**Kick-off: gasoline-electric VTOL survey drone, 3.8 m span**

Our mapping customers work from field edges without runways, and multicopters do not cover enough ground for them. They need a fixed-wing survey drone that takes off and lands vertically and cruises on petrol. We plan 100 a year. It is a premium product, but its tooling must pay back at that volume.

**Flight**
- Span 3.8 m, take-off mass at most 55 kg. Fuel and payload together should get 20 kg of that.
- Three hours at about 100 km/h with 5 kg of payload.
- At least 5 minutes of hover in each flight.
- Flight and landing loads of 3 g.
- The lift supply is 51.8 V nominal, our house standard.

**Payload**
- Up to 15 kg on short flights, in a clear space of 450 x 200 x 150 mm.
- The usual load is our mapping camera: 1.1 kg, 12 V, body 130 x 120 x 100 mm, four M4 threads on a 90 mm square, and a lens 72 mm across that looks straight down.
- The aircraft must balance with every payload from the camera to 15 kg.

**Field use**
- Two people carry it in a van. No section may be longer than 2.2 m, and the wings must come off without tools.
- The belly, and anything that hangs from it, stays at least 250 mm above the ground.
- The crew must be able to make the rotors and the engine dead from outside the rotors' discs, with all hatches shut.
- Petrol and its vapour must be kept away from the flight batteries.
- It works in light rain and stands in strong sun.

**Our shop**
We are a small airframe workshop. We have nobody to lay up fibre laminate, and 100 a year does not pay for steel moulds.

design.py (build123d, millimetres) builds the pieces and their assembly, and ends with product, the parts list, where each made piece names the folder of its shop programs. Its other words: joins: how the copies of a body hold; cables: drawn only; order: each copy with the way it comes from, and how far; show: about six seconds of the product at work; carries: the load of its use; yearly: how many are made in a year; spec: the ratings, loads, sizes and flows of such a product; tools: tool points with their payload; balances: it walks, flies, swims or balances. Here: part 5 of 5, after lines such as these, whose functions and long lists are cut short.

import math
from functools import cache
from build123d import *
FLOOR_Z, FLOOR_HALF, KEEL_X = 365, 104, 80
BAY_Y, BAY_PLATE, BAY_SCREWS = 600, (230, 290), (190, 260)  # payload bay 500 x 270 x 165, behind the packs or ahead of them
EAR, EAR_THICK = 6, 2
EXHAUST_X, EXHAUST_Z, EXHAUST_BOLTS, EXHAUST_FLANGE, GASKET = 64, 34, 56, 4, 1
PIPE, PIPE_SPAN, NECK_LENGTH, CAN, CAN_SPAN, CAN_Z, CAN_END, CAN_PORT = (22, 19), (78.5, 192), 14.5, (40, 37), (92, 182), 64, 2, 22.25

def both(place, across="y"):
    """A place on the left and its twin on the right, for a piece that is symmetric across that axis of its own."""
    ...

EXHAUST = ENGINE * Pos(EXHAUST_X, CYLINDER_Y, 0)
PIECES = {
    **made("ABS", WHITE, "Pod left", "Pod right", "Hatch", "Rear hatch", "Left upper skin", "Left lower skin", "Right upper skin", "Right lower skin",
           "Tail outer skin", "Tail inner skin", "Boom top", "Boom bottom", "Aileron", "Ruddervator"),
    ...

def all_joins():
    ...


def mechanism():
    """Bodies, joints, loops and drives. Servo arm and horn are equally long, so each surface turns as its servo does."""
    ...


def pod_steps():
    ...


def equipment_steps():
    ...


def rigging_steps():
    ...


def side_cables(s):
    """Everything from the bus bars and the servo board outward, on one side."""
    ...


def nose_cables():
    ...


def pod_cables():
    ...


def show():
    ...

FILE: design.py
product = {
    "name": "Gasoline-electric VTOL survey aircraft, 3.8 m",
    "yearly": 100,
    "pieces": PIECES,
    "joins": all_joins(),
    **mechanism(),  # hatches, knobs, wings, booms and tail come off for service and transport, but count as part of the airframe
    "balances": True,
    "tools": [{"on": "Payload plate-1", "at": [0, BAY_Y, FLOOR_Z + EAR_THICK], "payload_kg": 15}],
    "carries": [{"on": ["Payload plate-1"], "newtons": 150}],
    # 51.8 V, 170 A in hover and 400 A peak: two series pairs of packs > a 200 A fuse each > arming plug > pack monitor > plus bar, covered with the minus bar
    #   > 8 AWG pairs through root and boom plugs > four 120 A controllers > three phase leads to each sensorless lift motor.
    # 12 V (set to 13 V), 17 A peak: generator > regulator (14 A) > 20 A fuse > bus of the servo board; backup battery (55 A) > master switch > diode > the same bus,
    #   which also trickle-charges it. Every branch has its own fuse: four of 5 A to the surface servos (3.1 A each at stall) through root, boom and tail plugs;
    #   3 A to the camera; 5 A > engine switch > engine controller > ignition, pump, injector, crank sensor and, at 7.4 V, the throttle servo.
    # 5 V, 2 x 3 A: two fused converters on the servo board > the autopilot's two inputs > radio, receiver, satellite puck, airspeed sensor, pack monitor, and a compass
    #   in each outer wing, 1 m from the nearest lift lead. Eight pulse outputs return through the servo board; throttle and camera trigger go direct.
    # Stops, side by side under the nose: the arming plug cuts the rotors, the engine switch cuts ignition and pump, and the master switch then cuts all the rest.
    # Fuel goes in and out by the dry-break coupling in the belly, and the tank vents beside it, so the tank is never opened in the pod.
    # The crimped ring lugs on the bars' studs, the plugs at packs, controllers, servos and boxed units, the cable ties and the packs' extension leads
    #   for the aft station are left undrawn
    "cables": [*side_cables(1), *side_cables(-1), *nose_cables(), *pod_cables()],
    "order": [*pod_steps(), *equipment_steps(), *rigging_steps()],
    "show": show(),
    "spec": {"size": [3800, None, None], "volts": 51.8, "grams": 36100,  # estimate: 55 kg at take-off less 9 of fuel and 11 of payload, plus the camera
             "flows": [{"of": "exhaust gas", "bar": 0.1, "in": list((port * Pos(0, 0, EXHAUST_Z + 3)).position),
                        "out": list((port * Pos(0, 0, PIPE_SPAN[1] - 12)).position), "bore": PIPE[1] - 3} for port in both(EXHAUST)]},
}
